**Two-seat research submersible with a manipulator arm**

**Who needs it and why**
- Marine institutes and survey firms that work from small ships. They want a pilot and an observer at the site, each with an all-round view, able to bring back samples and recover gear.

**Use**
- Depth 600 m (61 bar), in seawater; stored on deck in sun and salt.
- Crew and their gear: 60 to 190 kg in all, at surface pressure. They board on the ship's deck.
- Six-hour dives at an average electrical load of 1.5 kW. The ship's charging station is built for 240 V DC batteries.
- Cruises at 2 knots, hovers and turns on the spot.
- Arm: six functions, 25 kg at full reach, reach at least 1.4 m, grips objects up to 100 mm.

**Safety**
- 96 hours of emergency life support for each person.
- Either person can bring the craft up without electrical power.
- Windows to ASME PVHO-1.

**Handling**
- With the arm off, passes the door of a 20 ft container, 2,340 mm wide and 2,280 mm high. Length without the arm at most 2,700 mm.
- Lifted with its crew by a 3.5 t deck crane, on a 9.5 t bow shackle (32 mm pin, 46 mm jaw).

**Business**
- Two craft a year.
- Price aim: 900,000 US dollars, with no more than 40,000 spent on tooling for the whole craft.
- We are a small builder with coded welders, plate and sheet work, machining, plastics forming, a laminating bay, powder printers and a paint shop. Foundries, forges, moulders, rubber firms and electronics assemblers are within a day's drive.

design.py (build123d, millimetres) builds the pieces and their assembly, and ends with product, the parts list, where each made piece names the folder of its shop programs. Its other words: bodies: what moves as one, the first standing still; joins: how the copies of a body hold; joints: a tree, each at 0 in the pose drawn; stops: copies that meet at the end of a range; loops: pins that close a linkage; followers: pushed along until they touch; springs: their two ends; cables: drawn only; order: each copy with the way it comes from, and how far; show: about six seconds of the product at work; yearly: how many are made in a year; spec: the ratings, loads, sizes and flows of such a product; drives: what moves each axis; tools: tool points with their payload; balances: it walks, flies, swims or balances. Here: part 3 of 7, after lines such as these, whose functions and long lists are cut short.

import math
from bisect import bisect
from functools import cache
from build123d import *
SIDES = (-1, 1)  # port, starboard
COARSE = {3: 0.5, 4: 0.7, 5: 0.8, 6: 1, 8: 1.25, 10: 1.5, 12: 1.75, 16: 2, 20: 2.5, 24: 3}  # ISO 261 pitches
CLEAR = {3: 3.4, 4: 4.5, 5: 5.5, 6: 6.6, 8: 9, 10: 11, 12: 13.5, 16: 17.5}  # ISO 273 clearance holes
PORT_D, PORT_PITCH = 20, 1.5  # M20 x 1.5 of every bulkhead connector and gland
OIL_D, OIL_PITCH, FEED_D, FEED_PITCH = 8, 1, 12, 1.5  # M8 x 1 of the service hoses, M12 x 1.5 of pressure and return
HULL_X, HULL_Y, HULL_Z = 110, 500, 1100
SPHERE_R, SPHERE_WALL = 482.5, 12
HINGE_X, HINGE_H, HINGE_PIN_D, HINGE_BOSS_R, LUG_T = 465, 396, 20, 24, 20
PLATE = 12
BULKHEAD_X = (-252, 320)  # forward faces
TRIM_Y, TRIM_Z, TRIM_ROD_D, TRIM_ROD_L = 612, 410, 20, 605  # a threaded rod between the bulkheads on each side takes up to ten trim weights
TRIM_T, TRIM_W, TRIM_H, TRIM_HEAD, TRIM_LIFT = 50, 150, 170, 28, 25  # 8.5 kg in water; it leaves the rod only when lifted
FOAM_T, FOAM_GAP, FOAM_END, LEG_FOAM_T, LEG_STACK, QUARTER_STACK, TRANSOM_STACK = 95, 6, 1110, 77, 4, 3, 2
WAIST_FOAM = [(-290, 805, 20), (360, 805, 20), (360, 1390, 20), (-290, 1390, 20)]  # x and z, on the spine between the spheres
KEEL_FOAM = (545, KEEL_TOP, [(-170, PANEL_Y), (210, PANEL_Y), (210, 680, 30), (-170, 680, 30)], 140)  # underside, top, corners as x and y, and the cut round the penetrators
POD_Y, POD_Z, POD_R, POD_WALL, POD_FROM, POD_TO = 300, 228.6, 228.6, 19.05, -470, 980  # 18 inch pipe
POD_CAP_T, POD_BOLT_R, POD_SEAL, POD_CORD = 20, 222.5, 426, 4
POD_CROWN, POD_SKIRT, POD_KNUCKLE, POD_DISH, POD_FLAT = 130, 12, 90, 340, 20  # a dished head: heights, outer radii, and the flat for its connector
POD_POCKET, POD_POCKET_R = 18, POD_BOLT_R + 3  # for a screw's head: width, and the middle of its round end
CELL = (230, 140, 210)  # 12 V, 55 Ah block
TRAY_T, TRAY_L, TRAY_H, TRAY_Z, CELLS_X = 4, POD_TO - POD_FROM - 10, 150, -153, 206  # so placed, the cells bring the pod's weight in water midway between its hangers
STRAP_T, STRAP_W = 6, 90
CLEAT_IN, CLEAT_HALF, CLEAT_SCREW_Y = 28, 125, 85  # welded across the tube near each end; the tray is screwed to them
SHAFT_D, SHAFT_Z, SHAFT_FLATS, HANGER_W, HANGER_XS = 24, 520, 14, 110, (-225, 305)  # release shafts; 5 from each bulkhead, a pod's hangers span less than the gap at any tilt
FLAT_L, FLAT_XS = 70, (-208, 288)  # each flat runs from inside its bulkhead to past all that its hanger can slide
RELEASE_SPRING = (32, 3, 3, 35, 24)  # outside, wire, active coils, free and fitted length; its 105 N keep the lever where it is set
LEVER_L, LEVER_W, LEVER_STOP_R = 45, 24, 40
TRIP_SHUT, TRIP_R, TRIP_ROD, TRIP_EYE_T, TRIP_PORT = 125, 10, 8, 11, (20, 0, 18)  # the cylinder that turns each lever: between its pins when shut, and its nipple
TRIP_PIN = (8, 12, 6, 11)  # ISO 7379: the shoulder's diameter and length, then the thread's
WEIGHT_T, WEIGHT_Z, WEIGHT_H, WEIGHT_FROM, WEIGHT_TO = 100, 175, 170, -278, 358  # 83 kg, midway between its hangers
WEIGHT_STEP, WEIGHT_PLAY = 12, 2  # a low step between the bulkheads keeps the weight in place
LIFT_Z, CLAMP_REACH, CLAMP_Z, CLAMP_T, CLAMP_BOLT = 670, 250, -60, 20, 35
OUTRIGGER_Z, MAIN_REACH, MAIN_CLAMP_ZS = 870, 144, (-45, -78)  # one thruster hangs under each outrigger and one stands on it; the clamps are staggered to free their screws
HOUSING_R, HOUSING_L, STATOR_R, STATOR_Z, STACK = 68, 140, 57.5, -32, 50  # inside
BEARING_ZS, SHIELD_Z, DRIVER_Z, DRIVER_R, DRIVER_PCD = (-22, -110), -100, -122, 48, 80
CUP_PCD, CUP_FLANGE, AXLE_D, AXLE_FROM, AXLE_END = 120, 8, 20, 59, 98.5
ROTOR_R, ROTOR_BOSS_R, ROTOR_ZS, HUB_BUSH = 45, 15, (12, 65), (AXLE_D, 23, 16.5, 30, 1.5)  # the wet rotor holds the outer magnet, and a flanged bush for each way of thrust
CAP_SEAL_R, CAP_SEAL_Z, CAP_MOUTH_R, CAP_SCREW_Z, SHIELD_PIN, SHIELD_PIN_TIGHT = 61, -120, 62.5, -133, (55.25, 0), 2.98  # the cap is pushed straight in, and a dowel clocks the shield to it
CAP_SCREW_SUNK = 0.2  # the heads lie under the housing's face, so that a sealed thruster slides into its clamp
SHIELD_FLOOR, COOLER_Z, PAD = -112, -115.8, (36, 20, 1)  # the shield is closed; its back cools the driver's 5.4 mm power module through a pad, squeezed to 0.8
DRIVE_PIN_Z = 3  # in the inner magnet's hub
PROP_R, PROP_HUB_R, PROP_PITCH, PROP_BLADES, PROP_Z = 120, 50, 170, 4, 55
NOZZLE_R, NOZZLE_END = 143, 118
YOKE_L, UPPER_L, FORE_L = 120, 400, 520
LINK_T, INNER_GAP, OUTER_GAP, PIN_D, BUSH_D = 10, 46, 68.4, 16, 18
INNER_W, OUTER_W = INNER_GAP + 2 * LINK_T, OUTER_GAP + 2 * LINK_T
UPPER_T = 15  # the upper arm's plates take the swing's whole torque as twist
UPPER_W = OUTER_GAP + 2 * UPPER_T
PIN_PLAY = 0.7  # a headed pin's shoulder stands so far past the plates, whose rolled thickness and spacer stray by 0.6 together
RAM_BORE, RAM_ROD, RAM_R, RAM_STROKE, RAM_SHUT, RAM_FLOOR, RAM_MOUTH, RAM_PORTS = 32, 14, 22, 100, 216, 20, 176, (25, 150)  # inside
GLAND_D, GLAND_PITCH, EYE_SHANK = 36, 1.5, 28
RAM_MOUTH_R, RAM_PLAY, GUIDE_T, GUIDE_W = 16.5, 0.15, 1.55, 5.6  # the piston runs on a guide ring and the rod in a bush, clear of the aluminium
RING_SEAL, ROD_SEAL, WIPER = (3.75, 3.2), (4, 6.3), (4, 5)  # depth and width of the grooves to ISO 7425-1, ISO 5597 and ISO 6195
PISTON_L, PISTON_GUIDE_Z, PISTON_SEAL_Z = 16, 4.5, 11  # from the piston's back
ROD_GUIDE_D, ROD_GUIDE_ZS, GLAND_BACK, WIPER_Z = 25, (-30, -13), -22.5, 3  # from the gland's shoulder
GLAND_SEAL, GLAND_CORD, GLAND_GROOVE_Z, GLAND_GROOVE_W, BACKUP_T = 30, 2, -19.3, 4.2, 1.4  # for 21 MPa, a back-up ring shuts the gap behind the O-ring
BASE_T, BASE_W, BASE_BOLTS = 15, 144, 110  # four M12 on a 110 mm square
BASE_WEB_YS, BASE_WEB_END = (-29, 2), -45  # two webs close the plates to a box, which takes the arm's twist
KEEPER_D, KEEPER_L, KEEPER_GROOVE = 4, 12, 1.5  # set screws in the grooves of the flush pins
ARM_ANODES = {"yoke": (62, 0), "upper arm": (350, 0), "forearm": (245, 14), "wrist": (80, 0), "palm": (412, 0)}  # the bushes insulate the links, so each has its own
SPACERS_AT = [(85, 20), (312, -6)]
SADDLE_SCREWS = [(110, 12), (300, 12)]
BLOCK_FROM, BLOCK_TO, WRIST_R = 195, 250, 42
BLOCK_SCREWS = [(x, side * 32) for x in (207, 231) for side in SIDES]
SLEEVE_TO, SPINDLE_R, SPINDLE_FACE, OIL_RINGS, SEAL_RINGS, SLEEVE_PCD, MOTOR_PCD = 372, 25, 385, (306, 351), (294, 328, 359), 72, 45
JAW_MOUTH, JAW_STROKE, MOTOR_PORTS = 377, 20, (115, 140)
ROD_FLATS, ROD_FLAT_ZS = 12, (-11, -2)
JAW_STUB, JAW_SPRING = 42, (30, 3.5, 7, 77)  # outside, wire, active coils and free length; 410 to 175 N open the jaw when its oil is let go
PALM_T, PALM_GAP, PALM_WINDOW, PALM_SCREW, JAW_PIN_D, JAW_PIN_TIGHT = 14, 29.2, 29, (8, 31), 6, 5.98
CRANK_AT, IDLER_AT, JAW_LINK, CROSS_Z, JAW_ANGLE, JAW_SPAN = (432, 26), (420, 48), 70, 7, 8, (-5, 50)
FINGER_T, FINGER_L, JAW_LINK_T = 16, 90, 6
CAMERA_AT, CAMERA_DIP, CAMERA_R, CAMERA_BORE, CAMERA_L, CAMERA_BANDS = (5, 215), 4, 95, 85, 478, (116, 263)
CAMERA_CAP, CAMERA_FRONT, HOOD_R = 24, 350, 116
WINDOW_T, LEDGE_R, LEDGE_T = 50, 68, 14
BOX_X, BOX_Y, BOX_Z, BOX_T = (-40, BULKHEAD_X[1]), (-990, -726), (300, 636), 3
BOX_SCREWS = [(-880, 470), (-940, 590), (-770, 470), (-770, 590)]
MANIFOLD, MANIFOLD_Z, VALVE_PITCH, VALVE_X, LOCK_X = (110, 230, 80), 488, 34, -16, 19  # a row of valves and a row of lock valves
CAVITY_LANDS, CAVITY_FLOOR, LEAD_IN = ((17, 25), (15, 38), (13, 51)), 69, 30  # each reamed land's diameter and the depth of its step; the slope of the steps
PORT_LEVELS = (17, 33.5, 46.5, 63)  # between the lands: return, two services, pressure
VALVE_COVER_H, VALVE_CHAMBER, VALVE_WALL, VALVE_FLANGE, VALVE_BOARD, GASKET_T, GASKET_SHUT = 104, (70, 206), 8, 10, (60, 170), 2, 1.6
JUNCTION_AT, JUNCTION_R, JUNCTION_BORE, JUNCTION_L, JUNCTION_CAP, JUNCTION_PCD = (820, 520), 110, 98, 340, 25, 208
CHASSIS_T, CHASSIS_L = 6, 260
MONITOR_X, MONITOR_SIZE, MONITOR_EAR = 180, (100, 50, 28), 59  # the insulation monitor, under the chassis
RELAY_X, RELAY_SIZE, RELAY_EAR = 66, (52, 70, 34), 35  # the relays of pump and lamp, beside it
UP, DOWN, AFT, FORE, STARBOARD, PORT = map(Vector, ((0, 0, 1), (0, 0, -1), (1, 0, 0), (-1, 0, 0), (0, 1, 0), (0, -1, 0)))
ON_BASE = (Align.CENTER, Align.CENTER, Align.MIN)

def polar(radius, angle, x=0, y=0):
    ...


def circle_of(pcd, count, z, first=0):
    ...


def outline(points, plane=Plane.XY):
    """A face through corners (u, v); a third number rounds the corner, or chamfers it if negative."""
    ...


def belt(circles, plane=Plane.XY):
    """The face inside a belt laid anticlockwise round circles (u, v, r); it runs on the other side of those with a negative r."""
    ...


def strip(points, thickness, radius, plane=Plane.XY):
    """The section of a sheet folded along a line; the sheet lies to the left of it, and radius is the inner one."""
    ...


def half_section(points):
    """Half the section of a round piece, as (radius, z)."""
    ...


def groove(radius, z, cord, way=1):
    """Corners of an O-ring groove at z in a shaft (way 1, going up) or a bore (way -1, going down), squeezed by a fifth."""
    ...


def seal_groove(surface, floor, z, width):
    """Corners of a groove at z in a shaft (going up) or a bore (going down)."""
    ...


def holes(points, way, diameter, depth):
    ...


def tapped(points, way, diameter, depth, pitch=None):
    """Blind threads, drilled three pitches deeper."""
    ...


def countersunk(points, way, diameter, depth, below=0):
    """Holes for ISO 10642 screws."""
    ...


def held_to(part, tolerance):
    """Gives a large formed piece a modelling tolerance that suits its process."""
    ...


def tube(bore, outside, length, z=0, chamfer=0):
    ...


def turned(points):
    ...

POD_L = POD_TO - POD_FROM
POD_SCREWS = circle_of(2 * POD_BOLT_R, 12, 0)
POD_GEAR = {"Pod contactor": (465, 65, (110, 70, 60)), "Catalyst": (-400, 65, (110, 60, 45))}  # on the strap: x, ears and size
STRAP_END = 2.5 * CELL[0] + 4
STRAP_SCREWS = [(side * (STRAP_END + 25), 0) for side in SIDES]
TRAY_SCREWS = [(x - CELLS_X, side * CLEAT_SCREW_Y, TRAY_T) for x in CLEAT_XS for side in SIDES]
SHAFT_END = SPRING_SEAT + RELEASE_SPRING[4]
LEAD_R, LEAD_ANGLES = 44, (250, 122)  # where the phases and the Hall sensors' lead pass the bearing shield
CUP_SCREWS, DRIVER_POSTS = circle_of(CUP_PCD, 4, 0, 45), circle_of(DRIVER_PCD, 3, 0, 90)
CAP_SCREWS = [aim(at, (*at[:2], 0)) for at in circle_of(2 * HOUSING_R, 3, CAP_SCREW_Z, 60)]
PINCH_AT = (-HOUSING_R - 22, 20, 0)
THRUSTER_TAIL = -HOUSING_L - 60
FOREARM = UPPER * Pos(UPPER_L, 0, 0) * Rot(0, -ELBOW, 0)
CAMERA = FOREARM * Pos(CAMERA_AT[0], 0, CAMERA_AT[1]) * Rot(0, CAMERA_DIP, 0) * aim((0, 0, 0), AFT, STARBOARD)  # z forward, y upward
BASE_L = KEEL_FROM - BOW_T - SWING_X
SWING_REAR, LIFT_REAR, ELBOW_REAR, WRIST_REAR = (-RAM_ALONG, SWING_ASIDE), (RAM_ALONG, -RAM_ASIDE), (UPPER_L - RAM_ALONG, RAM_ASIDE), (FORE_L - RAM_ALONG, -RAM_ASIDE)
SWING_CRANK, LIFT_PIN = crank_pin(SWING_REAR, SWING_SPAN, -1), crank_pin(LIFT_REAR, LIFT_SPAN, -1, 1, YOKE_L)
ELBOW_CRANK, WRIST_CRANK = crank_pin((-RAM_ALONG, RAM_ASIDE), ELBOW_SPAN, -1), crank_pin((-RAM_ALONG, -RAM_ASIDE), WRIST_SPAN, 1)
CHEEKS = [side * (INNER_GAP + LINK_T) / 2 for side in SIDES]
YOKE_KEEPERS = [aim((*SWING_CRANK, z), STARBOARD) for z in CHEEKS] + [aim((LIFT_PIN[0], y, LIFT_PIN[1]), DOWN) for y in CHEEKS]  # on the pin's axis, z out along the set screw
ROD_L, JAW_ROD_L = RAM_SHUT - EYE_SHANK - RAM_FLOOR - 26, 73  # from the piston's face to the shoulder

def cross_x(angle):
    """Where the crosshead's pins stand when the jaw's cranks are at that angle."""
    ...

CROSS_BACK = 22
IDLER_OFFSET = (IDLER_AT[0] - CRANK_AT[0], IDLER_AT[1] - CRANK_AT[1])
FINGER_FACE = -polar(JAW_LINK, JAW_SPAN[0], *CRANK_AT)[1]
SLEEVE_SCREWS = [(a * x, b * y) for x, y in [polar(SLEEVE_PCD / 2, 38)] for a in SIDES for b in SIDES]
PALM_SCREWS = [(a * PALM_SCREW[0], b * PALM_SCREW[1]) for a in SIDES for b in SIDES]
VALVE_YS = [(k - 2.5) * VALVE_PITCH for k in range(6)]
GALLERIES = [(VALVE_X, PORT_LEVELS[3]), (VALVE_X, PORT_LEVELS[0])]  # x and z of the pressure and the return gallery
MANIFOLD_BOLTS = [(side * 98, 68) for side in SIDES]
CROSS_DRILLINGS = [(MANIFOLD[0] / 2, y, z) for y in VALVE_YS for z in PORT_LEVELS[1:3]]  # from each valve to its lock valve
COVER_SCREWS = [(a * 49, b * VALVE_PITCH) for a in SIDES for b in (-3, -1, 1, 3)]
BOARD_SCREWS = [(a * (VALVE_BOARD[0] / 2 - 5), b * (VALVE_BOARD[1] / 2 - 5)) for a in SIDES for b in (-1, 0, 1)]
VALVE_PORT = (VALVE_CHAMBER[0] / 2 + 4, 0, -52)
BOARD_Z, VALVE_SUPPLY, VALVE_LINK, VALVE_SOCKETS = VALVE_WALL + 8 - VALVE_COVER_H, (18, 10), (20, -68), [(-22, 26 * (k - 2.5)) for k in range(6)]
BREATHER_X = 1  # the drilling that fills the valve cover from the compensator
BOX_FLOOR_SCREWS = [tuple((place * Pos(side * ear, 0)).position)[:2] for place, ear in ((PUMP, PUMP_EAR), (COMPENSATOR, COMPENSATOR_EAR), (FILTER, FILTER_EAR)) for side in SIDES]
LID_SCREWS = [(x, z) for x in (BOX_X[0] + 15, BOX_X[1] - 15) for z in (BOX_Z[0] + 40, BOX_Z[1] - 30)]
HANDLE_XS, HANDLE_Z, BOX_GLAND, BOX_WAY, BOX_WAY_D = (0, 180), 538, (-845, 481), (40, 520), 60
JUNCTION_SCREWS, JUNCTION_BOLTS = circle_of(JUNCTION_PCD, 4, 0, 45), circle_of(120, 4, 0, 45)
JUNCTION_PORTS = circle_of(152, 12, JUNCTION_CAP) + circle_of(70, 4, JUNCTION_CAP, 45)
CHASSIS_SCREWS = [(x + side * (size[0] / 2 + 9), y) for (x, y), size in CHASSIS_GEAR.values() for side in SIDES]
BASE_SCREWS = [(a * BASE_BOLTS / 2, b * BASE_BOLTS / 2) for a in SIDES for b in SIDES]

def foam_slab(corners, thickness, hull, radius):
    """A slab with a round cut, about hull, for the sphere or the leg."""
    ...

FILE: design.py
def make_waist_foam():
    return foam_slab(WAIST_FOAM, FOAM_T, (HULL_X, HULL_Z), math.sqrt((SPHERE_R + FOAM_GAP) ** 2 - (HULL_Y - PLATE / 2 - FOAM_T) ** 2))


def make_keel_foam():
    low, high, corners, radius = KEEL_FOAM
    return foam_slab(corners, high - low, (HULL_X, HULL_Y), radius)


# ---------------------------------------------------------------- pods, drop weight and their releases

POD_GROOVE = (POD_SEAL / 2, POD_SEAL / 2 + 5.2, 3.1)


def make_pod_tube():
    with BuildPart() as part:
        add(tube(2 * (POD_R - POD_WALL), 2 * POD_R, POD_L))
        tapped(POD_SCREWS, UP, 6, 15)
        tapped([(x, y, POD_L) for x, y, _ in POD_SCREWS], DOWN, 6, 15)
    return part.part


def pod_dish(depth):
    """Half the section of a pod's cap, filled, so deep under its outside."""
    return belt([(0, 0, 0), (POD_R - depth, 0, 0), (POD_R - POD_KNUCKLE, POD_SKIRT, POD_KNUCKLE - depth), (POD_FLAT, POD_CROWN - POD_DISH, POD_DISH - depth), (0, POD_CROWN - depth, 0)], Plane.XZ)


def make_pod_cap():
    with BuildPart() as part:
        revolve(pod_dish(0), Axis.Z)
        revolve(pod_dish(POD_CAP_T), Axis.Z, mode=Mode.SUBTRACT)
        add(tube(2 * POD_GROOVE[0], 2 * POD_GROOVE[1], POD_GROOVE[2]), mode=Mode.SUBTRACT)
        with BuildSketch(Plane.XY.offset(POD_SKIRT)), PolarLocations(POD_POCKET_R + POD_POCKET, len(POD_SCREWS)):
            SlotCenterToCenter(2 * POD_POCKET, POD_POCKET)
        extrude(amount=POD_CROWN, mode=Mode.SUBTRACT)
        holes(POD_SCREWS, UP, CLEAR[6], POD_SKIRT)
        holes([(0, 0, POD_CROWN)], DOWN, PORT_D, POD_CAP_T)
    return held_to(part.part, 0.04)


def make_tray_cleat():
    """Its notch lets the heads of the strap's screws pass."""
    with BuildPart() as part:
        with BuildSketch():
            Circle(POD_R - POD_WALL - 0.1)
            with Locations((0, TRAY_Z)):
                Rectangle(2 * CLEAT_HALF, POD_R, align=(Align.CENTER, Align.MAX), mode=Mode.INTERSECT)
                RectangleRounded(24, 20, 3, mode=Mode.SUBTRACT)
        extrude(amount=LUG_T / 2, both=True)
        tapped([(side * CLEAT_SCREW_Y, TRAY_Z, 0) for side in SIDES], PORT, 8, 18)
    return part.part


def make_battery_tray():
    half = CELL[1] + TRAY_T + 4.5
    with BuildPart() as part:
        extrude(strip([(-half, TRAY_H), (-half, 0), (half, 0), (half, TRAY_H)], TRAY_T, 5, Plane.YZ.offset((POD_FROM + POD_TO) / 2 - CELLS_X)), TRAY_L / 2, both=True)
        holes(STRAP_SCREWS, UP, CLEAR[6], TRAY_T)
        holes(TRAY_SCREWS, DOWN, CLEAR[8], TRAY_T)
    return part.part


def make_battery_strap():
    end, top = STRAP_END, CELL[2]
    with BuildPart() as part:
        fold = [(-end - 34, 0), (-end, 0), (-end, top), (end, top), (end, 0), (end + 34, 0)]
        extrude(strip(fold, STRAP_T, 9, Plane.XZ), STRAP_W / 2, both=True)
        holes(STRAP_SCREWS, UP, 6, STRAP_T)
        holes([(x + side * ear, 0, top) for x, ear, _ in POD_GEAR.values() for side in SIDES], UP, 6, STRAP_T)
    return part.part


def keyhole_lug(low):
    """A lug with a keyhole that hangs on a release shaft; the shaft's flats pass the slot when it is turned."""
    with BuildSketch() as lug:
        add(outline([(-HANGER_W / 2, low), (HANGER_W / 2, low), (HANGER_W / 2, -35, 10), (26, 26, 8), (-26, 26, 8), (-HANGER_W / 2, -35, 10)]))
        with Locations((0, -0.33)):
            Circle(SHAFT_D / 2 + 0.2, mode=Mode.SUBTRACT)
        Rectangle(SHAFT_FLATS + 1.2, 40, align=(Align.CENTER, Align.MIN), mode=Mode.SUBTRACT)
    return lug.sketch


def make_pod_hanger():
    with BuildPart() as part:
        extrude(keyhole_lug(-90), LUG_T / 2, both=True)
        holes([(0, POD_Z - SHAFT_Z, -LUG_T)], UP, 2 * POD_R + 0.2, 2 * LUG_T)
    return part.part


def make_weight_hanger():
    with BuildPart() as part:
        extrude(keyhole_lug(WEIGHT_Z + WEIGHT_H + WEIGHT_STEP - SHAFT_Z), LUG_T / 2, both=True)
    return part.part


def make_drop_weight():
    fore, aft, top = BULKHEAD_X[0] + PLATE + WEIGHT_PLAY, BULKHEAD_X[1] - WEIGHT_PLAY, WEIGHT_H + WEIGHT_STEP
    with BuildPart() as part:
        extrude(outline([(WEIGHT_FROM, WEIGHT_STEP, 60), (WEIGHT_TO, WEIGHT_STEP, 60), (WEIGHT_TO, WEIGHT_H, 10),
                         (aft, WEIGHT_H, 3), (aft, top, 3), (fore, top, 3), (fore, WEIGHT_H, 3), (WEIGHT_FROM, WEIGHT_H, 10)]), WEIGHT_T)
    return part.part


def make_trim_weight():
    """Hangs on its rod by a hooked slot; x is outboard."""
    slot = TRIM_ROD_D / 2 + 1
    shoulder = -TRIM_LIFT - slot
    with BuildPart() as part:
        extrude(outline([(-TRIM_W / 2, -TRIM_H, 20), (TRIM_W / 2, -TRIM_H, 20), (TRIM_W / 2, TRIM_HEAD, 20), (-TRIM_HEAD, TRIM_HEAD, 12), (-TRIM_HEAD, slot - TRIM_LIFT, 4), (-slot, slot - TRIM_LIFT, 4),
                         (-slot, TRIM_ROD_D / 2, slot), (slot, TRIM_ROD_D / 2, slot), (slot, shoulder, slot), (-TRIM_W / 2, shoulder, 10)]), TRIM_T / 2, both=True)
    return part.part


def make_release_shaft():
    with BuildPart() as part:
        with Locations((0, 0, -PLATE - 2)):
            Cylinder(SHAFT_D / 2, SHAFT_END + PLATE + 2, align=ON_BASE)
        with Locations(*((0, side * (SHAFT_FLATS / 2 + 5), x - BULKHEAD_X[0]) for x in FLAT_XS for side in SIDES)):
            Box(2 * SHAFT_D, 10, FLAT_L, mode=Mode.SUBTRACT)
        tapped([(0, 0, SHAFT_END)], DOWN, 12, 26)
    return part.part


def coil_spring(outside, wire, length):
    """Its coils are drawn as a plain tube."""
    return tube(outside - 2 * wire, outside, length)


def make_release_spring():
    return coil_spring(*RELEASE_SPRING[:2], RELEASE_SPRING[4])


def make_release_lever():
    with BuildPart() as part:
        with BuildSketch():
            add(belt([(0, 0, LEVER_W / 2), (LEVER_L, 0, LEVER_W / 2)]))
            Circle(24)
        extrude(amount=-PLATE)
        holes([(0, 0, 0)], DOWN, SHAFT_D + 0.2, PLATE)
        holes([(LEVER_L, 0, 0)], DOWN, TRIP_PIN[2], PLATE)
    return part.part


def make_cylinder_post():
    return tube(TRIP_PIN[2], 2 * TRIP_R, PLATE, -PLATE)

# ---------------------------------------------------------------- thruster


def make_thruster_housing():
    stator, seat = STATOR_R + 0.025, 19.99  # N7 for the front bearing
    with BuildPart() as part:
        revolve(half_section([(40, 0, -1.5), (40, -8), (17, -8), (17, -10), (seat, -10), (seat, -22, -0.5), (55, -22), (55, STATOR_Z), (stator, STATOR_Z), (stator, SHIELD_Z, -0.5),
                         (59, SHIELD_Z), (59, -113), (CAP_SEAL_R, -113), (CAP_SEAL_R, -124), (CAP_MOUTH_R, -127), (CAP_MOUTH_R, -HOUSING_L, -1),
                         (HOUSING_R, -HOUSING_L, -0.5), (HOUSING_R, 0, -0.5)]), Axis.Z)
        tapped(CUP_SCREWS, DOWN, 5, 13)
        for screw in CAP_SCREWS:  # in the wider mouth, which the seal passes untouched
            countersunk([screw.position], -Plane(screw).z_dir, 4, 8, CAP_SCREW_SUNK)
    return part.part


def make_thruster_cap():
    seal, mouth, face = CAP_SEAL_R - 0.04, CAP_MOUTH_R - 0.04, -HOUSING_L
    with BuildPart() as part:
        revolve(half_section([(PORT_D / 2, THRUSTER_TAIL), (HOUSING_R, THRUSTER_TAIL, 44), (HOUSING_R, face), (mouth, face), (mouth, -127.5, -0.5), (seal, -127.5), *groove(seal, CAP_SEAL_Z, 2.5), (seal, -114, -0.8),
                         (58.5, -114), (58.5, SHIELD_Z - 10), (52, SHIELD_Z - 10, -0.5), (52, THRUSTER_TAIL + 14, 30), (PORT_D / 2, THRUSTER_TAIL + 14)]), Axis.Z)
        for screw in CAP_SCREWS:
            tapped([(screw * Pos(0, 0, mouth - HOUSING_R)).position], -Plane(screw).z_dir, 4, 5.6 + CAP_SCREW_SUNK)
        holes([(*SHIELD_PIN, SHIELD_Z - 10)], DOWN, 3.2, 6)
    return part.part


def make_bearing_shield():
    with BuildPart() as part:
        revolve(half_section([(20, -98, -0.5), (20, -110), (17, -110), (17, SHIELD_FLOOR), (0, SHIELD_FLOOR), (0, COOLER_Z), (25, COOLER_Z), (25, SHIELD_Z - 10), (58.97, SHIELD_Z - 10, -0.5), (58.97, SHIELD_Z, -0.5), (25, SHIELD_Z), (25, -98)]), Axis.Z)
        holes([(x, y, SHIELD_Z) for x, y, _ in DRIVER_POSTS], DOWN, 3, 10)
        holes([(*polar(LEAD_R, angle), SHIELD_Z) for angle in LEAD_ANGLES], DOWN, 12, 10)
        holes([(*SHIELD_PIN, SHIELD_Z)], DOWN, SHIELD_PIN_TIGHT, 10)
    return part.part


def make_motor_shaft():
    seat, hub, low, high = 8.505, 35.985, STATOR_Z - STACK - 2, STATOR_Z + 2
    with BuildPart() as part:
        revolve(half_section([(0, -109.5), (seat, -109.5, -0.5), (seat, -97.9), (11, -97.9), (11, low - 3), (38, low - 3), (38, low), (hub, low), (hub, high, -1), (11, high), (11, -22),
                              (seat, -22), (seat, -9), (7.98, -7), (7.98, 48, -0.5), (0, 48)]), Axis.Z)
        holes([(-8, 0, DRIVE_PIN_Z)], AFT, SPRING_PIN_D, 16)
    return part.part


def make_thermal_pad():
    with BuildPart() as part:
        Box(*PAD, align=(Align.CENTER, Align.CENTER, Align.MAX))
    return part.part


def make_barrier_cup():
    spigot, axle = 39.96, AXLE_D / 2 - 0.01
    with BuildPart() as part:
        revolve(half_section([(0, 52), (29.5, 52, 2), (29.5, -7.8), (spigot, -7.8, -0.8), *groove(spigot, -4, 2.5), (spigot, 0), (HOUSING_R, 0, -0.5), (HOUSING_R, CUP_FLANGE, -0.5), (32, CUP_FLANGE, 1),
                         (32, 58, 2), (15, 58), (15, AXLE_FROM), (axle, AXLE_FROM), (axle, AXLE_END, -0.5), (0, AXLE_END)]), Axis.Z)
        holes(CUP_SCREWS, UP, CLEAR[5], CUP_FLANGE)
        tapped([(0, 0, AXLE_END)], DOWN, 10, 20)
    return part.part


HUB_ENDS = (AXLE_FROM + HUB_BUSH[4] + 0.1, AXLE_END - HUB_BUSH[4] - 0.3)


def make_wet_rotor():
    (mouth, web), (back, front), bore = ROTOR_ZS, HUB_ENDS, HUB_BUSH[1] / 2
    return turned([(bore, back, -0.5), (34, back), (34, 52), (42.04, 52), (42.04, mouth, -0.5), (ROTOR_R, mouth), (ROTOR_R, web, -1), (ROTOR_BOSS_R, web), (ROTOR_BOSS_R, front, -0.5), (bore, front, -0.5)])


def make_propeller():
    def foil(radius, chord, thick):
        with BuildSketch(Plane((radius, 0, PROP_Z), x_dir=STARBOARD, z_dir=AFT)) as blade:
            Ellipse(chord / 2, thick / 2, rotation=math.degrees(math.atan(PROP_PITCH / (2 * math.pi * max(radius, PROP_HUB_R)))))
        return blade.sketch

    with BuildPart() as blade:
        loft([foil(30, 56, 13), foil(75, 84, 9), foil(PROP_R + 2, 112, 5)])
        Cylinder(PROP_R, 200, align=ON_BASE, mode=Mode.INTERSECT)
    with BuildPart() as part:
        revolve(half_section([(17, ROTOR_ZS[1]), (ROTOR_R + 0.15, ROTOR_ZS[1]), (ROTOR_R + 0.15, ROTOR_ZS[0], -0.5), (PROP_HUB_R, ROTOR_ZS[0]), (PROP_HUB_R, 84, 20), (22, 112, 3), (17, 112)]), Axis.Z)
        with PolarLocations(0, PROP_BLADES, 20):
            add(blade.part - Solid.make_cylinder(PROP_HUB_R - 2, 200))
    return held_to(part.part, 0.04)


def make_nozzle():
    foot, bore = CUP_FLANGE, PROP_R + 3
    with BuildPart() as part:
        revolve(half_section([(bore + 9, foot, 3), (NOZZLE_R, foot, 4), (bore + 7, NOZZLE_END, 1.5), (bore + 3, NOZZLE_END, 1.5), (bore, 75, 100), (bore, 32, 40)]), Axis.Z)
        add([tube(104, 2 * HOUSING_R, 6, foot), tube(190, 198, 10, foot)])  # flange and guard ring
        with PolarLocations((HOUSING_R + bore + 10) / 2 - 2, 4), Locations((0, 0, foot)):
            Box(bore + 14 - HOUSING_R, 8, 16, align=ON_BASE)  # struts
        holes([(x, y, foot) for x, y, _ in CUP_SCREWS], UP, CLEAR[5], 6)
    return held_to(part.part, 0.04)


def thruster_clamp(reach, waist):
    x, y, _ = PINCH_AT
    half = [(40, 55), *waist, (reach, 50)]
    with BuildPart() as part:
        with BuildSketch():
            Circle(HOUSING_R + 14)
            add(outline([(u, -v, *rest) for u, v, *rest in half] + half[::-1]))
            with Locations((x + 5, 0)):
                RectangleRounded(34, 2 * y, 4)
                Rectangle(50, 3, mode=Mode.SUBTRACT)
            Circle(HOUSING_R + 0.05, mode=Mode.SUBTRACT)
        extrude(amount=CLAMP_T / 2, both=True)
        holes([(x, 0, 0)], STARBOARD, CLEAR[8], y)
        holes([(x, 0, 0)], PORT, 8, y)
        tapped([(reach, side * CLAMP_BOLT, 0) for side in SIDES], FORE, 10, 21)
    return part.part


def make_thruster_clamp():
    return thruster_clamp(CLAMP_REACH, [(170, 24, 80), (CLAMP_REACH - 34, 50, 8)])


def make_main_clamp():
    return thruster_clamp(MAIN_REACH, [])


def make_driver_board():
    with BuildPart() as part:
        with BuildSketch():
            Circle(DRIVER_R)
            with Locations(polar(DRIVER_R, 180 - LEAD_ANGLES[0])):
                Circle(7, mode=Mode.SUBTRACT)  # the phases' lead passes here
        extrude(amount=1.6)
        holes(DRIVER_POSTS, UP, 3.2, 1.6)
    return part.part


# ---------------------------------------------------------------- arm


def make_base_flange():
    with BuildPart() as part:
        with BuildSketch():
            RectangleRounded(BASE_W, BASE_W, 15)
        extrude(amount=BASE_T)
        holes(BASE_SCREWS, UP, CLEAR[12], BASE_T)
    return part.part


def make_base_web():
    with BuildPart() as part:
        Box(BASE_L - BASE_T + BASE_WEB_END, LINK_T, OUTER_GAP, align=(Align.MIN, Align.CENTER, Align.CENTER))
    return part.part


def make_base_plate():
    root = BASE_T - BASE_L
    with BuildPart() as part:
        extrude(belt([(root, -44, 0), (BASE_WEB_END, -21, 20), (0, 0, 28), (*SWING_REAR, 24), (root, 62, 0)]), LINK_T / 2, both=True)
        holes([(*at, -LINK_T / 2) for at in ((0, 0), SWING_REAR)], UP, PIN_D, LINK_T)
    return part.part


def yoke_forks():
    """A crossed fork: upright pins at the rear for the swing, level pins in front for the lift."""
    half, gap = INNER_W / 2, INNER_GAP / 2
    with BuildPart() as part:
        with BuildSketch():
            add(belt([(0, 0, 26), (60, 0, half), (200, -half, 0), (200, half, 0), (66, half + 20, -20), (*SWING_CRANK, 20)]))
            add(outline([(90, -gap, 8.5), (210, -gap), (210, gap), (90, gap, 8.5)]), mode=Mode.SUBTRACT)
        extrude(amount=100, both=True)
        with BuildSketch(Plane.XZ):
            add(outline([(-40, -half), (88, -half, 20), (LIFT_PIN[0] - 12, LIFT_PIN[1] - 20, 8), (LIFT_PIN[0] + 22, LIFT_PIN[1] - 20, 20), (LIFT_PIN[0] + 22, -30, 30), (YOKE_L + 20, half, 25), (-40, half)]))
            add(outline([(-50, -gap), (36, -gap, 8.5), (36, gap, 8.5), (-50, gap)]), mode=Mode.SUBTRACT)
        extrude(amount=100, both=True, mode=Mode.INTERSECT)
        holes([(0, 0, -half)], UP, BUSH_D, INNER_W)
        holes([(*SWING_CRANK, -half)], UP, PIN_D, INNER_W)
        holes([(YOKE_L, -half, 0)], STARBOARD, BUSH_D, INNER_W)
        holes([(LIFT_PIN[0], -half, LIFT_PIN[1])], STARBOARD, PIN_D, INNER_W)
    return part.part


def make_yoke():
    with BuildPart() as part:
        add(yoke_forks())
        tapped([(*ARM_ANODES["yoke"], -INNER_W / 2)], UP, 6, 11)
        for keeper in map(Plane, YOKE_KEEPERS):
            holes([keeper.origin], keeper.z_dir, KEEPER_D, 22)
    return part.part


def link_plate(circles, bores, slots, link, thickness=LINK_T):
    """A side plate of a link, with its bores as (place, diameter) and its windows as (middle, length, width)."""
    with BuildPart() as part:
        with BuildSketch():
            add(belt(circles))
            for at, length, width in slots:
                with Locations(at):
                    SlotOverall(length, width, mode=Mode.SUBTRACT)
        extrude(amount=thickness / 2, both=True)
        for at, diameter in (*bores, (ARM_ANODES[link], 6)):
            holes([(*at, -thickness / 2)], UP, diameter, thickness)
    return part.part


def make_upper_arm_plate():
    pins = [(0, 0), LIFT_REAR, (UPPER_L, 0), ELBOW_REAR]
    return link_plate([(*at, r) for at, r in zip(pins, (36, 28, 36, 28))], [(at, PIN_D) for at in pins] + [(at, CLEAR[8]) for at in SPACERS_AT],
                      [((145, -18), 90, 26), ((255, 18), 90, 26)], "upper arm", UPPER_T)


def make_forearm_plate():
    circles = [(*ELBOW_CRANK, 20), (0, 0, 30), (150, -54, 28), (385, -56, 28), (FORE_L - 55, -47, -22), (FORE_L, 0, 26), (300, 18, 28)]
    bores = [((0, 0), BUSH_D), ((FORE_L, 0), BUSH_D), (ELBOW_CRANK, PIN_D), (WRIST_REAR, PIN_D)]
    with BuildPart() as part:
        add(link_plate(circles, bores + [(at, CLEAR[8]) for at in SADDLE_SCREWS], [((175, -30), 90, 30), ((355, -32), 100, 30)], "forearm"))
        holes([ELBOW_CRANK], STARBOARD, KEEPER_D, 24)
    return part.part


def make_wrist_plate():
    circles = [(0, 0, 28), (*WRIST_CRANK, 20), (BLOCK_TO - 12, 12 - WRIST_R, 12), (BLOCK_TO - 12, WRIST_R - 12, 12), (110, 8, 30)]
    return link_plate(circles, [((0, 0), PIN_D), (WRIST_CRANK, PIN_D)] + [(at, CLEAR[8]) for at in BLOCK_SCREWS], [((140, -6), 74, 28)], "wrist")


def make_link_spacer():
    with BuildPart() as part:
        revolve(half_section([(0, -OUTER_GAP / 2), (10, -OUTER_GAP / 2, -0.5), (10, OUTER_GAP / 2, -0.5), (0, OUTER_GAP / 2)]), Axis.Z)
        for side in SIDES:
            tapped([(0, 0, side * OUTER_GAP / 2)], (0, 0, -side), 8, 17)
    return part.part


def headed_pin(grip, d=PIN_D):
    """A pivot pin; its M12 nut bears on a shoulder, and not on the plates."""
    r, head, end = d / 2 - 0.02, d / 2 + 5, -grip / 2 - PIN_PLAY
    return turned([(0, end - 18), (6, end - 18, -1), (6, end - 4), (4.7, end - 4), (4.7, end - 1.2), (6, end - 1.2), (6, end), (r, end, -0.5),
                   (r, grip / 2), (head, grip / 2), (head, grip / 2 + 5, -1), (0, grip / 2 + 5)])


def make_long_pin():
    return headed_pin(OUTER_W)


def make_upper_arm_pin():
    return headed_pin(UPPER_W)


def make_short_pin():
    return headed_pin(INNER_W)


def make_flush_pin():
    """A sliding fit in both cheeks, each of which has a set screw in one of its grooves."""
    r, end = PIN_D / 2 - 0.02, INNER_W / 2 - 0.2
    return turned([(0, -end), (r, -end, -0.8), *(corner for z in CHEEKS for corner in seal_groove(r, PIN_D / 2 - KEEPER_GROOVE, z, KEEPER_D + 0.1)), (r, end, -0.8), (0, end)])


def make_eye_spacer():
    return tube(PIN_D + 0.2, 24, OUTER_GAP / 2 - RAM_R - 0.4, RAM_R + 0.2, 0.5)


def ram_mouth(z):
    """The mouth of a cylinder's bore, going in: thread, relief, the gland's seat, and past the port a lead-in for the piston's seal."""
    r = GLAND_D / 2
    return [(r, z), (r, z - 12), (r + 0.3, z - 12), (r + 0.3, z - 15), (r - GLAND_PITCH / 2, z - 15), (RAM_MOUTH_R, z - 16.5), (RAM_MOUTH_R, z - 30.5), (RAM_BORE / 2, z - 32.5)]


def make_barrel():
    with BuildPart() as part:
        revolve(half_section([(0, -17), (RAM_R, -17, -4), (RAM_R, RAM_MOUTH, -1), *ram_mouth(RAM_MOUTH), (RAM_BORE / 2, RAM_FLOOR), (0, RAM_FLOOR)]), Axis.Z)
        holes([(0, -RAM_R, 0)], STARBOARD, BUSH_D, 2 * RAM_R)
        holes([(0, 0, z) for z in RAM_PORTS], AFT, OIL_D, RAM_R)
    return part.part


def make_gland():
    """Both seats are open: the wiper is pressed in from outside, and the rod's seal goes in from inside, ahead of the guide bush."""
    spigot, bore, seat, bush = RAM_MOUTH_R - 0.03, RAM_ROD / 2 + RAM_PLAY, RAM_ROD / 2 + ROD_SEAL[0], ROD_GUIDE_D / 2
    wiper, seal = WIPER_Z - WIPER[1] / 2, ROD_GUIDE_ZS[1] + ROD_SEAL[1]
    with BuildPart() as part:
        revolve(half_section([(bush, GLAND_BACK, -0.5), (spigot, GLAND_BACK), *seal_groove(spigot, GLAND_SEAL / 2, GLAND_GROOVE_Z, GLAND_GROOVE_W), (spigot, -12), (GLAND_D / 2, -12, -1), (GLAND_D / 2, -3), (16.8, -3), (16.8, 0),
                         (20, 0), (20, 8, -0.8), (RAM_ROD / 2 + WIPER[0], 8, -0.5), (RAM_ROD / 2 + WIPER[0], wiper), (bore, wiper),
                         (bore, seal), (seat, seal), (seat, ROD_GUIDE_ZS[1], -0.3), (bush, ROD_GUIDE_ZS[1])]), Axis.Z)
        holes([(side * 15, 0, 8) for side in SIDES], DOWN, 4, 5)  # for a pin spanner
    return part.part


def make_rod_guide():
    """Guides the rod, shuts its seal in, and stops the piston."""
    (back, front), bore, outside = ROD_GUIDE_ZS, RAM_ROD / 2 + 0.04, ROD_GUIDE_D / 2 + 0.025
    return turned([(bore, back), (outside, back), (outside, front, -0.3), (bore, front, -0.3)])


def piston_rod(length, thread, depth, stub):
    r, bore, piston, core, back = RAM_ROD / 2 - 0.01, RAM_BORE / 2, RAM_BORE / 2 - RAM_PLAY, thread / 2 - 0.75 * COARSE[thread], -length - PISTON_L
    return turned([(0, back - stub), (10, back - stub, -1), (10, back), (piston, back, -0.5), *seal_groove(piston, bore - GUIDE_T, back + PISTON_GUIDE_Z, GUIDE_W),
                   *seal_groove(piston, bore - RING_SEAL[0], back + PISTON_SEAL_Z, RING_SEAL[1]), (piston, -length, -0.8), (r, -length),
                   (r, 0, -0.3), (core, 0), (core, 3), (thread / 2, 3), (thread / 2, depth, -1), (0, depth)])


def make_piston_rod():
    return piston_rod(ROD_L, 12, 17, 10)


def make_rod_eye():
    with BuildPart() as part:
        extrude(belt([(-11, 0, 0), (11, 0, 0), (0, EYE_SHANK, 16)], Plane.XZ), RAM_R, both=True)
        holes([(0, -RAM_R, EYE_SHANK)], STARBOARD, BUSH_D, 2 * RAM_R)
        holes([(0, 0, 0)], UP, 12, EYE_SHANK)
    return part.part


def make_wrist_block():
    half = OUTER_GAP / 2
    with BuildPart() as part:
        with BuildSketch(Plane.XY.offset(BLOCK_FROM)):
            RectangleRounded(OUTER_GAP, 2 * WRIST_R, 4)
        extrude(amount=BLOCK_TO - BLOCK_FROM)
        holes([(0, 0, BLOCK_FROM)], UP, 32, BLOCK_TO - BLOCK_FROM)
        holes([(0, 0, BLOCK_TO)], DOWN, 62, 10)
        holes(circle_of(MOTOR_PCD, 3, BLOCK_FROM, 90), UP, CLEAR[6], 50)
        holes(circle_of(MOTOR_PCD, 3, BLOCK_TO, 90), DOWN, 10.5, 17)
        holes([(*at, BLOCK_FROM) for at in SLEEVE_SCREWS], UP, CLEAR[5], BLOCK_TO - BLOCK_FROM)
        for side in SIDES:
            tapped([(side * half, y, z) for z, y in BLOCK_SCREWS], (-side, 0, 0), 8, 18)
    return part.part


def make_wrist_sleeve():
    """Each port opens into a relief with sloping flanks, which the spindle's seals pass unharmed."""
    seat, bore, end = SPINDLE_R + 2.5, SPINDLE_R + 0.1, SLEEVE_TO - 0.5
    reliefs = [(bore + deep, z + up) for z in OIL_RINGS[::-1] for deep, up in ((0, 5), (0.9, 2.5), (0.9, -2.5), (0, -5))]
    with BuildPart() as part:
        revolve(half_section([(seat, BLOCK_TO, -0.5), (WRIST_R, BLOCK_TO, -0.5), (WRIST_R, end, -2), (seat, end, -0.5),
                         (seat, end - 7.5), (bore + 0.9, end - 7.5), (bore, end - 10), *reliefs, (bore, BLOCK_TO + 7.5, -1), (seat, BLOCK_TO + 7.5)]), Axis.Z)
        tapped([(*at, BLOCK_TO) for at in SLEEVE_SCREWS], UP, 5, 12)
        tapped([(0, WRIST_R, z) for z in OIL_RINGS], PORT, OIL_D, 8, OIL_PITCH)
        holes([(0, 0, z) for z in OIL_RINGS], STARBOARD, 4, WRIST_R)
    return part.part


def make_wrist_bush():
    r = SPINDLE_R + 2.53
    return turned([(SPINDLE_R + 0.03, -7), (r, -7, -0.5), (r, 0), (30, 0), (30, 1.5), (SPINDLE_R + 0.03, 1.5)])


CLIP_Z, JAW_FLOOR, MOTOR_SHAFT_L, DRIVE_FLATS = BLOCK_TO - 3.7, JAW_MOUTH - 30 - JAW_STROKE - PISTON_L - JAW_STUB, 30, 10
DRIVE_SLOT, DRIVE_DEEP = DRIVE_FLATS + 0.1, 17
JAW_SPRING_L = round(cross_x(JAW_ANGLE) - CROSS_BACK - JAW_ROD_L - PISTON_L - JAW_FLOOR, 2)


def make_spindle():
    """Turns the claw; its bore is the jaw's cylinder, fed through two rings between three seals."""
    r = SPINDLE_R - 0.02
    rings = [seal_groove(r, SPINDLE_R - RING_SEAL[0], z, RING_SEAL[1]) if z in SEAL_RINGS else groove(r, z, 3.5) for z in sorted(SEAL_RINGS + OIL_RINGS)]
    clip = [(r, CLIP_Z - 0.1), (23.5, CLIP_Z - 0.1), (23.5, CLIP_Z + 2.05), (r, CLIP_Z + 2.05)]  # groove for DIN 471 50 x 2
    with BuildPart() as part:
        revolve(half_section([(0, BLOCK_FROM + 14), (15, BLOCK_FROM + 14, -0.5), (15, BLOCK_TO - 8.5), (r, BLOCK_TO - 8.5, -1), *clip, *(corner for ring in rings for corner in ring), (r, SLEEVE_TO + 1.1),
                         (WRIST_R, SLEEVE_TO + 1.1, -0.5), (WRIST_R, SPINDLE_FACE, -0.5), (21, SPINDLE_FACE), (21, JAW_MOUTH), *ram_mouth(JAW_MOUTH), (RAM_BORE / 2, JAW_FLOOR), (0, JAW_FLOOR)]), Axis.Z)
        with Locations((0, 0, BLOCK_FROM + 14)):
            Box(DRIVE_SLOT, 40, DRIVE_DEEP, align=ON_BASE, mode=Mode.SUBTRACT)
        holes([(0, 0, z) for z in OIL_RINGS], AFT, 3, SPINDLE_R)
        holes([(*at, SPINDLE_FACE) for at in PALM_SCREWS], DOWN, 6, SPINDLE_FACE - SLEEVE_TO - 1.1)
    return part.part


def make_jaw_rod():
    """Its long stub guides the spring and stops the jaw; a spanner holds its flats while the crosshead is screwed on."""
    with BuildPart() as part:
        add(piston_rod(JAW_ROD_L, 10, 12, JAW_STUB))
        with Locations(*((0, side * (ROD_FLATS / 2 + 2), ROD_FLAT_ZS[1]) for side in SIDES)):
            Box(RAM_ROD, 4, ROD_FLAT_ZS[1] - ROD_FLAT_ZS[0], align=(Align.CENTER, Align.CENTER, Align.MAX), mode=Mode.SUBTRACT)
    return part.part


def make_jaw_spring():
    return coil_spring(*JAW_SPRING[:2], JAW_SPRING_L)


def make_palm():
    width, base = PALM_GAP + 2 * LINK_T, SPINDLE_FACE + PALM_T
    half = [(SPINDLE_FACE, 44), (IDLER_AT[0] - 6, IDLER_AT[1] + 13, 12), (IDLER_AT[0] + 16, IDLER_AT[1] + 10, 12), (CRANK_AT[0] + 16, CRANK_AT[1], 12)]
    with BuildPart() as part:
        extrude(outline(half + [(x, -z, *rest) for x, z, *rest in half[::-1]], Plane.XZ), width / 2, both=True)
        with Locations((base, 0, 0)):
            Box(100, PALM_GAP, 200, align=(Align.MIN, Align.CENTER, Align.CENTER), mode=Mode.SUBTRACT)
        with BuildSketch(Plane.YZ.offset(SPINDLE_FACE)):
            RectangleRounded(PALM_GAP, PALM_WINDOW, 4.5)  # passes over the crosshead and its pins
        extrude(amount=PALM_T, mode=Mode.SUBTRACT)
        holes([(SPINDLE_FACE, *at) for at in PALM_SCREWS], AFT, CLEAR[6], PALM_T)
        holes([(base, *at) for at in PALM_SCREWS], FORE, 10.5, 6.5)
        holes([(x, -width / 2, side * z) for x, z in (CRANK_AT, IDLER_AT) for side in SIDES], STARBOARD, JAW_PIN_TIGHT, width)
        holes([(ARM_ANODES["palm"][0], width / 2, 0)], PORT, 6, LINK_T)
    return part.part


def make_crosshead():
    with BuildPart() as part:
        extrude(outline([(-CROSS_BACK, -9), (-6, -13, 4), (7, -13, 5), (7, 13, 5), (-6, 13, 4), (-CROSS_BACK, 9)], Plane.XZ), FINGER_T / 2, both=True)
        holes([(0, -FINGER_T / 2, side * CROSS_Z) for side in SIDES], STARBOARD, JAW_PIN_TIGHT, FINGER_T)
        tapped([(-CROSS_BACK, 0, 0)], AFT, 10, 14.5)
    return part.part


CRANK_TAIL = -90 - sum(JAW_SPAN) / 2  # of the slot, from the crank's long arm
SLOT_R = CRANK_AT[1] - CROSS_Z


def make_jaw_crank():
    with BuildPart() as part:
        with BuildSketch():
            add(belt([(0, 0, 8), (JAW_LINK, 0, 7)]))
            add(belt([(0, 0, 8), (*polar(SLOT_R, CRANK_TAIL), 6.8)]))
            with Locations(polar(SLOT_R + 6, CRANK_TAIL)):
                SlotCenterToCenter(13, JAW_PIN_D + 0.1, rotation=CRANK_TAIL, mode=Mode.SUBTRACT)
        extrude(amount=JAW_LINK_T / 2, both=True)
        holes([(0, 0, -JAW_LINK_T / 2)], UP, JAW_PIN_D + 0.05, JAW_LINK_T)
        holes([(JAW_LINK, 0, -JAW_LINK_T / 2)], UP, JAW_PIN_TIGHT, JAW_LINK_T)
    return part.part


def make_jaw_link():
    with BuildPart() as part:
        extrude(belt([(0, 0, 7), (JAW_LINK, 0, 7)]), JAW_LINK_T / 2, both=True)
        holes([(0, 0, -JAW_LINK_T / 2)], UP, JAW_PIN_D + 0.05, JAW_LINK_T)
        holes([(JAW_LINK, 0, -JAW_LINK_T / 2)], UP, JAW_PIN_TIGHT, JAW_LINK_T)
    return part.part


def make_finger():
    u, v = IDLER_OFFSET
    with BuildPart() as part:
        with BuildSketch():
            add(outline([(-9, -8, 5), (8, FINGER_FACE, 4), (FINGER_L, FINGER_FACE), (FINGER_L, FINGER_FACE + 12, 5), (30, 14, 40), (u + 6, v + 9, 8), (u - 11, v + 6, 7)]))
            with Locations(*((x, FINGER_FACE - 1) for x in (30, 45, 60, 75))):
                Circle(4.2, mode=Mode.SUBTRACT)  # serrations
        extrude(amount=FINGER_T / 2, both=True)
        holes([(0, 0, -FINGER_T / 2), (u, v, -FINGER_T / 2)], UP, JAW_PIN_D + 0.05, FINGER_T)
    return part.part


# ---------------------------------------------------------------- camera

SADDLE_HALF, SADDLE_LIP = INNER_GAP / 2, 15
SADDLE_TOP = -math.sqrt((CAMERA_R + 0.05) ** 2 - SADDLE_LIP ** 2)
BAND_UNDER = SADDLE_TOP - 14
CAMERA_THREAD, HOOD_THREAD = 174, 190
SADDLE_HOLES = [(CAMERA.inverse() * FOREARM * Pos(x, 0, z)).position for x, z in SADDLE_SCREWS]


def make_camera_saddle():
    first, last = SADDLE_HOLES
    with BuildPart() as part:
        with BuildSketch(Plane.ZY):
            add(outline([(first.Z - 30, first.Y - 14, 10), (last.Z + 24, last.Y - 14, 10), (310, SADDLE_TOP), (40, SADDLE_TOP), (40, SADDLE_TOP - 40, 20)]))
            add(outline([(135, first.Y + 44, 12), (245, last.Y + 30, 12), (245, SADDLE_TOP - 26, 12), (135, SADDLE_TOP - 26, 12)]), mode=Mode.SUBTRACT)
            with Locations(*((z, BAND_UNDER - 6.5) for z in CAMERA_BANDS)):
                SlotOverall(28, 13, mode=Mode.SUBTRACT)
        extrude(amount=SADDLE_HALF, both=True)
        with Locations((0, SADDLE_TOP, 175)):
            Box(2 * SADDLE_LIP, 6, 300, mode=Mode.SUBTRACT)
        holes([(-SADDLE_HALF, p.Y, p.Z) for p in SADDLE_HOLES], AFT, 8, INNER_GAP)
    return part.part


def make_camera_tube():
    seat, r = CAMERA_FRONT - WINDOW_T, CAMERA_THREAD / 2
    return turned([(r + 1, CAMERA_CAP, -1), (CAMERA_R, CAMERA_CAP, -0.5), (CAMERA_R, CAMERA_FRONT - 22), (CAMERA_R - 1.5, CAMERA_FRONT - 22), (CAMERA_R - 1.5, CAMERA_FRONT - 18), (CAMERA_R, CAMERA_FRONT - 18),
                   (CAMERA_R, CAMERA_FRONT, -1.5), (CAMERA_BORE, CAMERA_FRONT, -1), (CAMERA_BORE, seat), (LEDGE_R, seat), (LEDGE_R, seat - LEDGE_T), (CAMERA_BORE, seat - LEDGE_T), (CAMERA_BORE, CAMERA_CAP + 30),
                   (r + 0.3, CAMERA_CAP + 30), (r + 0.3, CAMERA_CAP + 26), (r, CAMERA_CAP + 26), (r, CAMERA_CAP + 13), (r + 1, CAMERA_CAP + 12)])


CAMERA_FLOOR, CAMERA_SCREW, CAMERA_PORT = CAMERA_CAP, 58, (0, -58, 0)


def make_camera_cap():
    r, seal = CAMERA_THREAD / 2, CAMERA_THREAD / 2 + 0.96
    with BuildPart() as part:
        revolve(half_section([(0, 0), (CAMERA_R, 0, 18), (CAMERA_R, CAMERA_CAP), (seal, CAMERA_CAP), *groove(seal, CAMERA_CAP + 5.5, 2.5), (seal, CAMERA_CAP + 10, -0.5), (r - 1.5, CAMERA_CAP + 10), (r - 1.5, CAMERA_CAP + 14),
                         (r, CAMERA_CAP + 14), (r, CAMERA_CAP + 25, -1.5), (r - 9, CAMERA_CAP + 25), (r - 9, CAMERA_FLOOR), (0, CAMERA_FLOOR)]), Axis.Z)
        tapped([(side * CAMERA_SCREW, 0, CAMERA_FLOOR) for side in SIDES], DOWN, 6, 12)
        holes([CAMERA_PORT], UP, PORT_D, CAMERA_FLOOR)
    return part.part


def make_camera_window():
    r = CAMERA_BORE - 0.1
    return turned([(0, 0), (r, 0, -1), *groove(r, WINDOW_T / 2, 2.5), (r, WINDOW_T, -0.5), (0, WINDOW_T)])


def make_camera_hood():
    r = HOOD_THREAD / 2
    return turned([(r + 0.3, CAMERA_FRONT - 32), (r + 9, CAMERA_FRONT - 32, -2), (r + 9, CAMERA_FRONT + 10), (HOOD_R, CAMERA_L, 2), (HOOD_R - 6, CAMERA_L, 2), (CAMERA_BORE - 5, CAMERA_FRONT + 10), (CAMERA_BORE - 5, CAMERA_FRONT),
                   (r + 0.3, CAMERA_FRONT), (r + 0.3, CAMERA_FRONT - 4), (r, CAMERA_FRONT - 4), (r, CAMERA_FRONT - 18), (r + 0.3, CAMERA_FRONT - 18)])


# ---------------------------------------------------------------- hydraulic power and junction housing


def make_box_shell():
    (x0, x1), (y0, y1), (z0, z1) = BOX_X, BOX_Y, BOX_Z
    with BuildPart() as part:
        extrude(strip([(y0, z0), (y1, z0), (y1, z1), (y0, z1)], BOX_T, 4, Plane.YZ.offset(x0 + BOX_T)), x1 - x0 - 2 * BOX_T)
        holes([(*at, z0) for at in BOX_FLOOR_SCREWS], UP, CLEAR[6], BOX_T)
        holes([(BOX_WAY[0], y1, BOX_WAY[1])], PORT, BOX_WAY_D, BOX_T)
    return part.part


def box_end(points, diameter):
    (y0, y1), (z0, z1) = BOX_Y, BOX_Z
    with BuildPart() as part:
        extrude(outline([(y0, z0), (y1, z0, 7), (y1, z1, 7), (y0, z1)]), BOX_T)
        holes(points, UP, diameter, BOX_T)
    return part.part


def make_box_front():
    return box_end([BOX_GLAND], 20.5)


def make_box_rear():
    return box_end(BOX_SCREWS, CLEAR[8])


def make_box_post():
    (z0, z1) = BOX_Z
    with BuildPart() as part:
        Box(24, 12, z1 - z0 - 24)
        holes([(0, -6, z - (z0 + z1) / 2) for x, z in LID_SCREWS[:2]], STARBOARD, 8, 12)
    return part.part


def make_box_lid():
    (x0, x1), (z0, z1) = BOX_X, BOX_Z
    with BuildPart() as part:
        extrude(outline([(x0, z0, 3), (x1, z0, 3), (x1, z1, 3), (x0, z1, 3)]), BOX_T)
        holes(LID_SCREWS, UP, CLEAR[8], BOX_T)
        holes([(x, HANDLE_Z) for x in HANDLE_XS], UP, CLEAR[6], BOX_T)
    return part.part


def cavity_steps():
    """The steps of a cartridge's cavity, as (depth, diameter before, diameter after, length of the slope)."""
    wider = [PORT_D - PORT_PITCH] + [d for d, _ in CAVITY_LANDS]
    return [(z, before, d, (before - d) / 2 / math.tan(math.radians(LEAD_IN))) for before, (d, z) in zip(wider, CAVITY_LANDS)]

def make_manifold():
    """Twelve stepped cavities. The galleries cross the valves' row; each lock valve has one service port on top and one at the rear."""
    length, width, height = MANIFOLD
    core, nose = (PORT_D - PORT_PITCH) / 2, CAVITY_LANDS[-1][0] / 2
    cavity = turned([(0, 0), (PORT_D / 2, 0), (PORT_D / 2, 10), (core, 10), *(p for z, before, d, slope in cavity_steps() for p in ((before / 2, z), (d / 2, z + slope))), (nose, CAVITY_FLOOR), (0, CAVITY_FLOOR)])
    rear_ports = [(length / 2, y, PORT_LEVELS[0]) for y in VALVE_YS]
    with BuildPart() as part:
        Box(length, width, height, align=ON_BASE)
        with Locations(*((x, y) for x in (VALVE_X, LOCK_X) for y in VALVE_YS)):
            add(cavity, mode=Mode.SUBTRACT)
        holes([(LOCK_X, y, height) for y in VALVE_YS], DOWN, OIL_D, height - CAVITY_FLOOR)
        tapped(rear_ports + CROSS_DRILLINGS, FORE, OIL_D, 9, OIL_PITCH)
        holes(rear_ports, FORE, 5, length / 2 - LOCK_X)
        holes(CROSS_DRILLINGS, FORE, 5, length / 2 - VALVE_X)
        for side in SIDES:
            holes([(x, side * width / 2, z) for x, z in GALLERIES], (0, -side, 0), FEED_D, 12)
        holes([(x, -width / 2, z) for x, z in GALLERIES], STARBOARD, FEED_D - FEED_PITCH, width)
        tapped([(-length / 2, y, z) for y, z in MANIFOLD_BOLTS], AFT, 10, 18)
        tapped(COVER_SCREWS, UP, 5, 12)
        holes([(BREATHER_X, 0, height)], DOWN, OIL_D, 10)
        holes([(BREATHER_X, 0, height)], DOWN, OIL_D - OIL_PITCH, height)
    return part.part


def valve_chamber(wall):
    """The plan of the valve cover's inside, grown by a wall."""
    with BuildSketch() as plan:
        RectangleRounded(*(size + 2 * wall for size in VALVE_CHAMBER), 6 + wall)
    return plan.sketch


def valve_flange():
    with BuildSketch() as flange:
        RectangleRounded(*MANIFOLD[:2], 6)
        add(valve_chamber(0), mode=Mode.SUBTRACT)
    return flange.sketch


def make_valve_cover():
    """Filled with oil at 0.4 bar over the sea's pressure; eight collars set the gasket's squeeze."""
    floor, flange = VALVE_WALL - VALVE_COVER_H, GASKET_SHUT - VALVE_FLANGE
    with BuildPart() as part:
        extrude(Pos(0, 0, -GASKET_SHUT) * valve_chamber(VALVE_WALL), GASKET_SHUT - VALVE_COVER_H)
        extrude(Pos(0, 0, -GASKET_SHUT) * valve_flange(), flange)
        extrude(valve_chamber(0), floor, mode=Mode.SUBTRACT)
        with Locations(*((*at, -GASKET_SHUT) for at in COVER_SCREWS)):
            Cylinder(4.2, GASKET_SHUT, align=ON_BASE)
        with Locations(*((*at, floor) for at in BOARD_SCREWS)):
            Cylinder(4, BOARD_Z - floor, align=ON_BASE)
        holes([(*at, BOARD_Z) for at in BOARD_SCREWS], DOWN, 2.3, 9)
        holes(COVER_SCREWS, DOWN, CLEAR[5], VALVE_FLANGE)
        holes([VALVE_PORT], FORE, 20.5, 4)
        holes([VALVE_PORT], AFT, 36, VALVE_WALL)
    return part.part


def make_valve_gasket():
    with BuildPart() as part:
        extrude(valve_flange(), -GASKET_T)
        holes(COVER_SCREWS, DOWN, 8.8, GASKET_T)
    return part.part


def make_valve_board():
    with BuildPart() as part:
        with BuildSketch():
            RectangleRounded(*VALVE_BOARD, 3)
        extrude(amount=1.6)
        holes(BOARD_SCREWS, UP, 3.2, 1.6)
    return part.part


def make_junction_tube():
    with BuildPart() as part:
        revolve(half_section([(JUNCTION_BORE, 0, -1.5), (JUNCTION_R, 0, -0.5), (JUNCTION_R, JUNCTION_L, -0.5), (JUNCTION_BORE, JUNCTION_L, -1.5)]), Axis.Z)
        tapped(JUNCTION_SCREWS, UP, 5, 12)
        tapped([(x, y, JUNCTION_L) for x, y, _ in JUNCTION_SCREWS], DOWN, 5, 12)
    return part.part


def junction_cap():
    spigot = JUNCTION_BORE - 0.05
    return half_section([(0, -14), (spigot, -14, -1), *groove(spigot, -7, 3), (spigot, 0), (JUNCTION_R, 0), (JUNCTION_R, JUNCTION_CAP, -1), (0, JUNCTION_CAP)])


CHASSIS_FOOT = [(side * 50, -62) for side in SIDES]


def make_junction_base():
    with BuildPart() as part:
        revolve(junction_cap(), Axis.Z)
        holes(JUNCTION_SCREWS, UP, CLEAR[5], JUNCTION_CAP)
        holes([(x, y, JUNCTION_CAP) for x, y, _ in JUNCTION_SCREWS], DOWN, 9.5, 10)
        tapped([(x, y, JUNCTION_CAP) for x, y, _ in JUNCTION_BOLTS], DOWN, 10, 21)
        tapped([(x, -y, -14) for x, y in CHASSIS_FOOT], UP, 6, 10)
    return part.part


def make_junction_lid():
    with BuildPart() as part:
        revolve(junction_cap(), Axis.Z)
        holes(JUNCTION_SCREWS, UP, CLEAR[5], JUNCTION_CAP)
        holes([(x, y, JUNCTION_CAP) for x, y, _ in JUNCTION_SCREWS], DOWN, 9.5, 10)
        holes(JUNCTION_PORTS, DOWN, PORT_D, JUNCTION_CAP + 14)
    return part.part


def make_chassis():
    with BuildPart() as part:
        extrude(strip([(CHASSIS_L, 0), (0, 0), (0, -36)], CHASSIS_T, 9, Plane.XZ), 82, both=True)
        for side in SIDES:  # the foot's corners clear the tube
            with Locations((0, side * 84, -36)):
                Box(30, 44, 42, mode=Mode.SUBTRACT)
        holes([(0, x, y + 37) for x, y in CHASSIS_FOOT], AFT, CLEAR[6], CHASSIS_T)
        holes(CHASSIS_SCREWS + [(x + side * ear, 0) for x, ear in ((MONITOR_X, MONITOR_EAR), (RELAY_X, RELAY_EAR)) for side in SIDES], DOWN, 6, CHASSIS_T)
    return part.part


# ---------------------------------------------------------------- bought parts

CAP_HEADS = {3: (5.5, 2.5), 5: (8.5, 4), 6: (10, 5), 8: (13, 6), 10: (16, 8), 12: (18, 10)}  # ISO 4762: head, key
HEXAGONS = {6: (10, 4, 5.2), 12: (18, 7.5, 10.8), 16: (24, 10, 14.8), 20: (30, 0, 10), 22: (27, 0, 3)}  # across flats, bolt head, nut
WASHERS, LARGE_WASHERS = {12: (13, 24, 2.5), 20: (21, 37, 3)}, {10: (10.5, 30, 2.5), 12: (13, 37, 3)}  # ISO 7089 and ISO 7093: bore, outside, thickness
TRIM_NUT_H = 18  # ISO 4032 M20
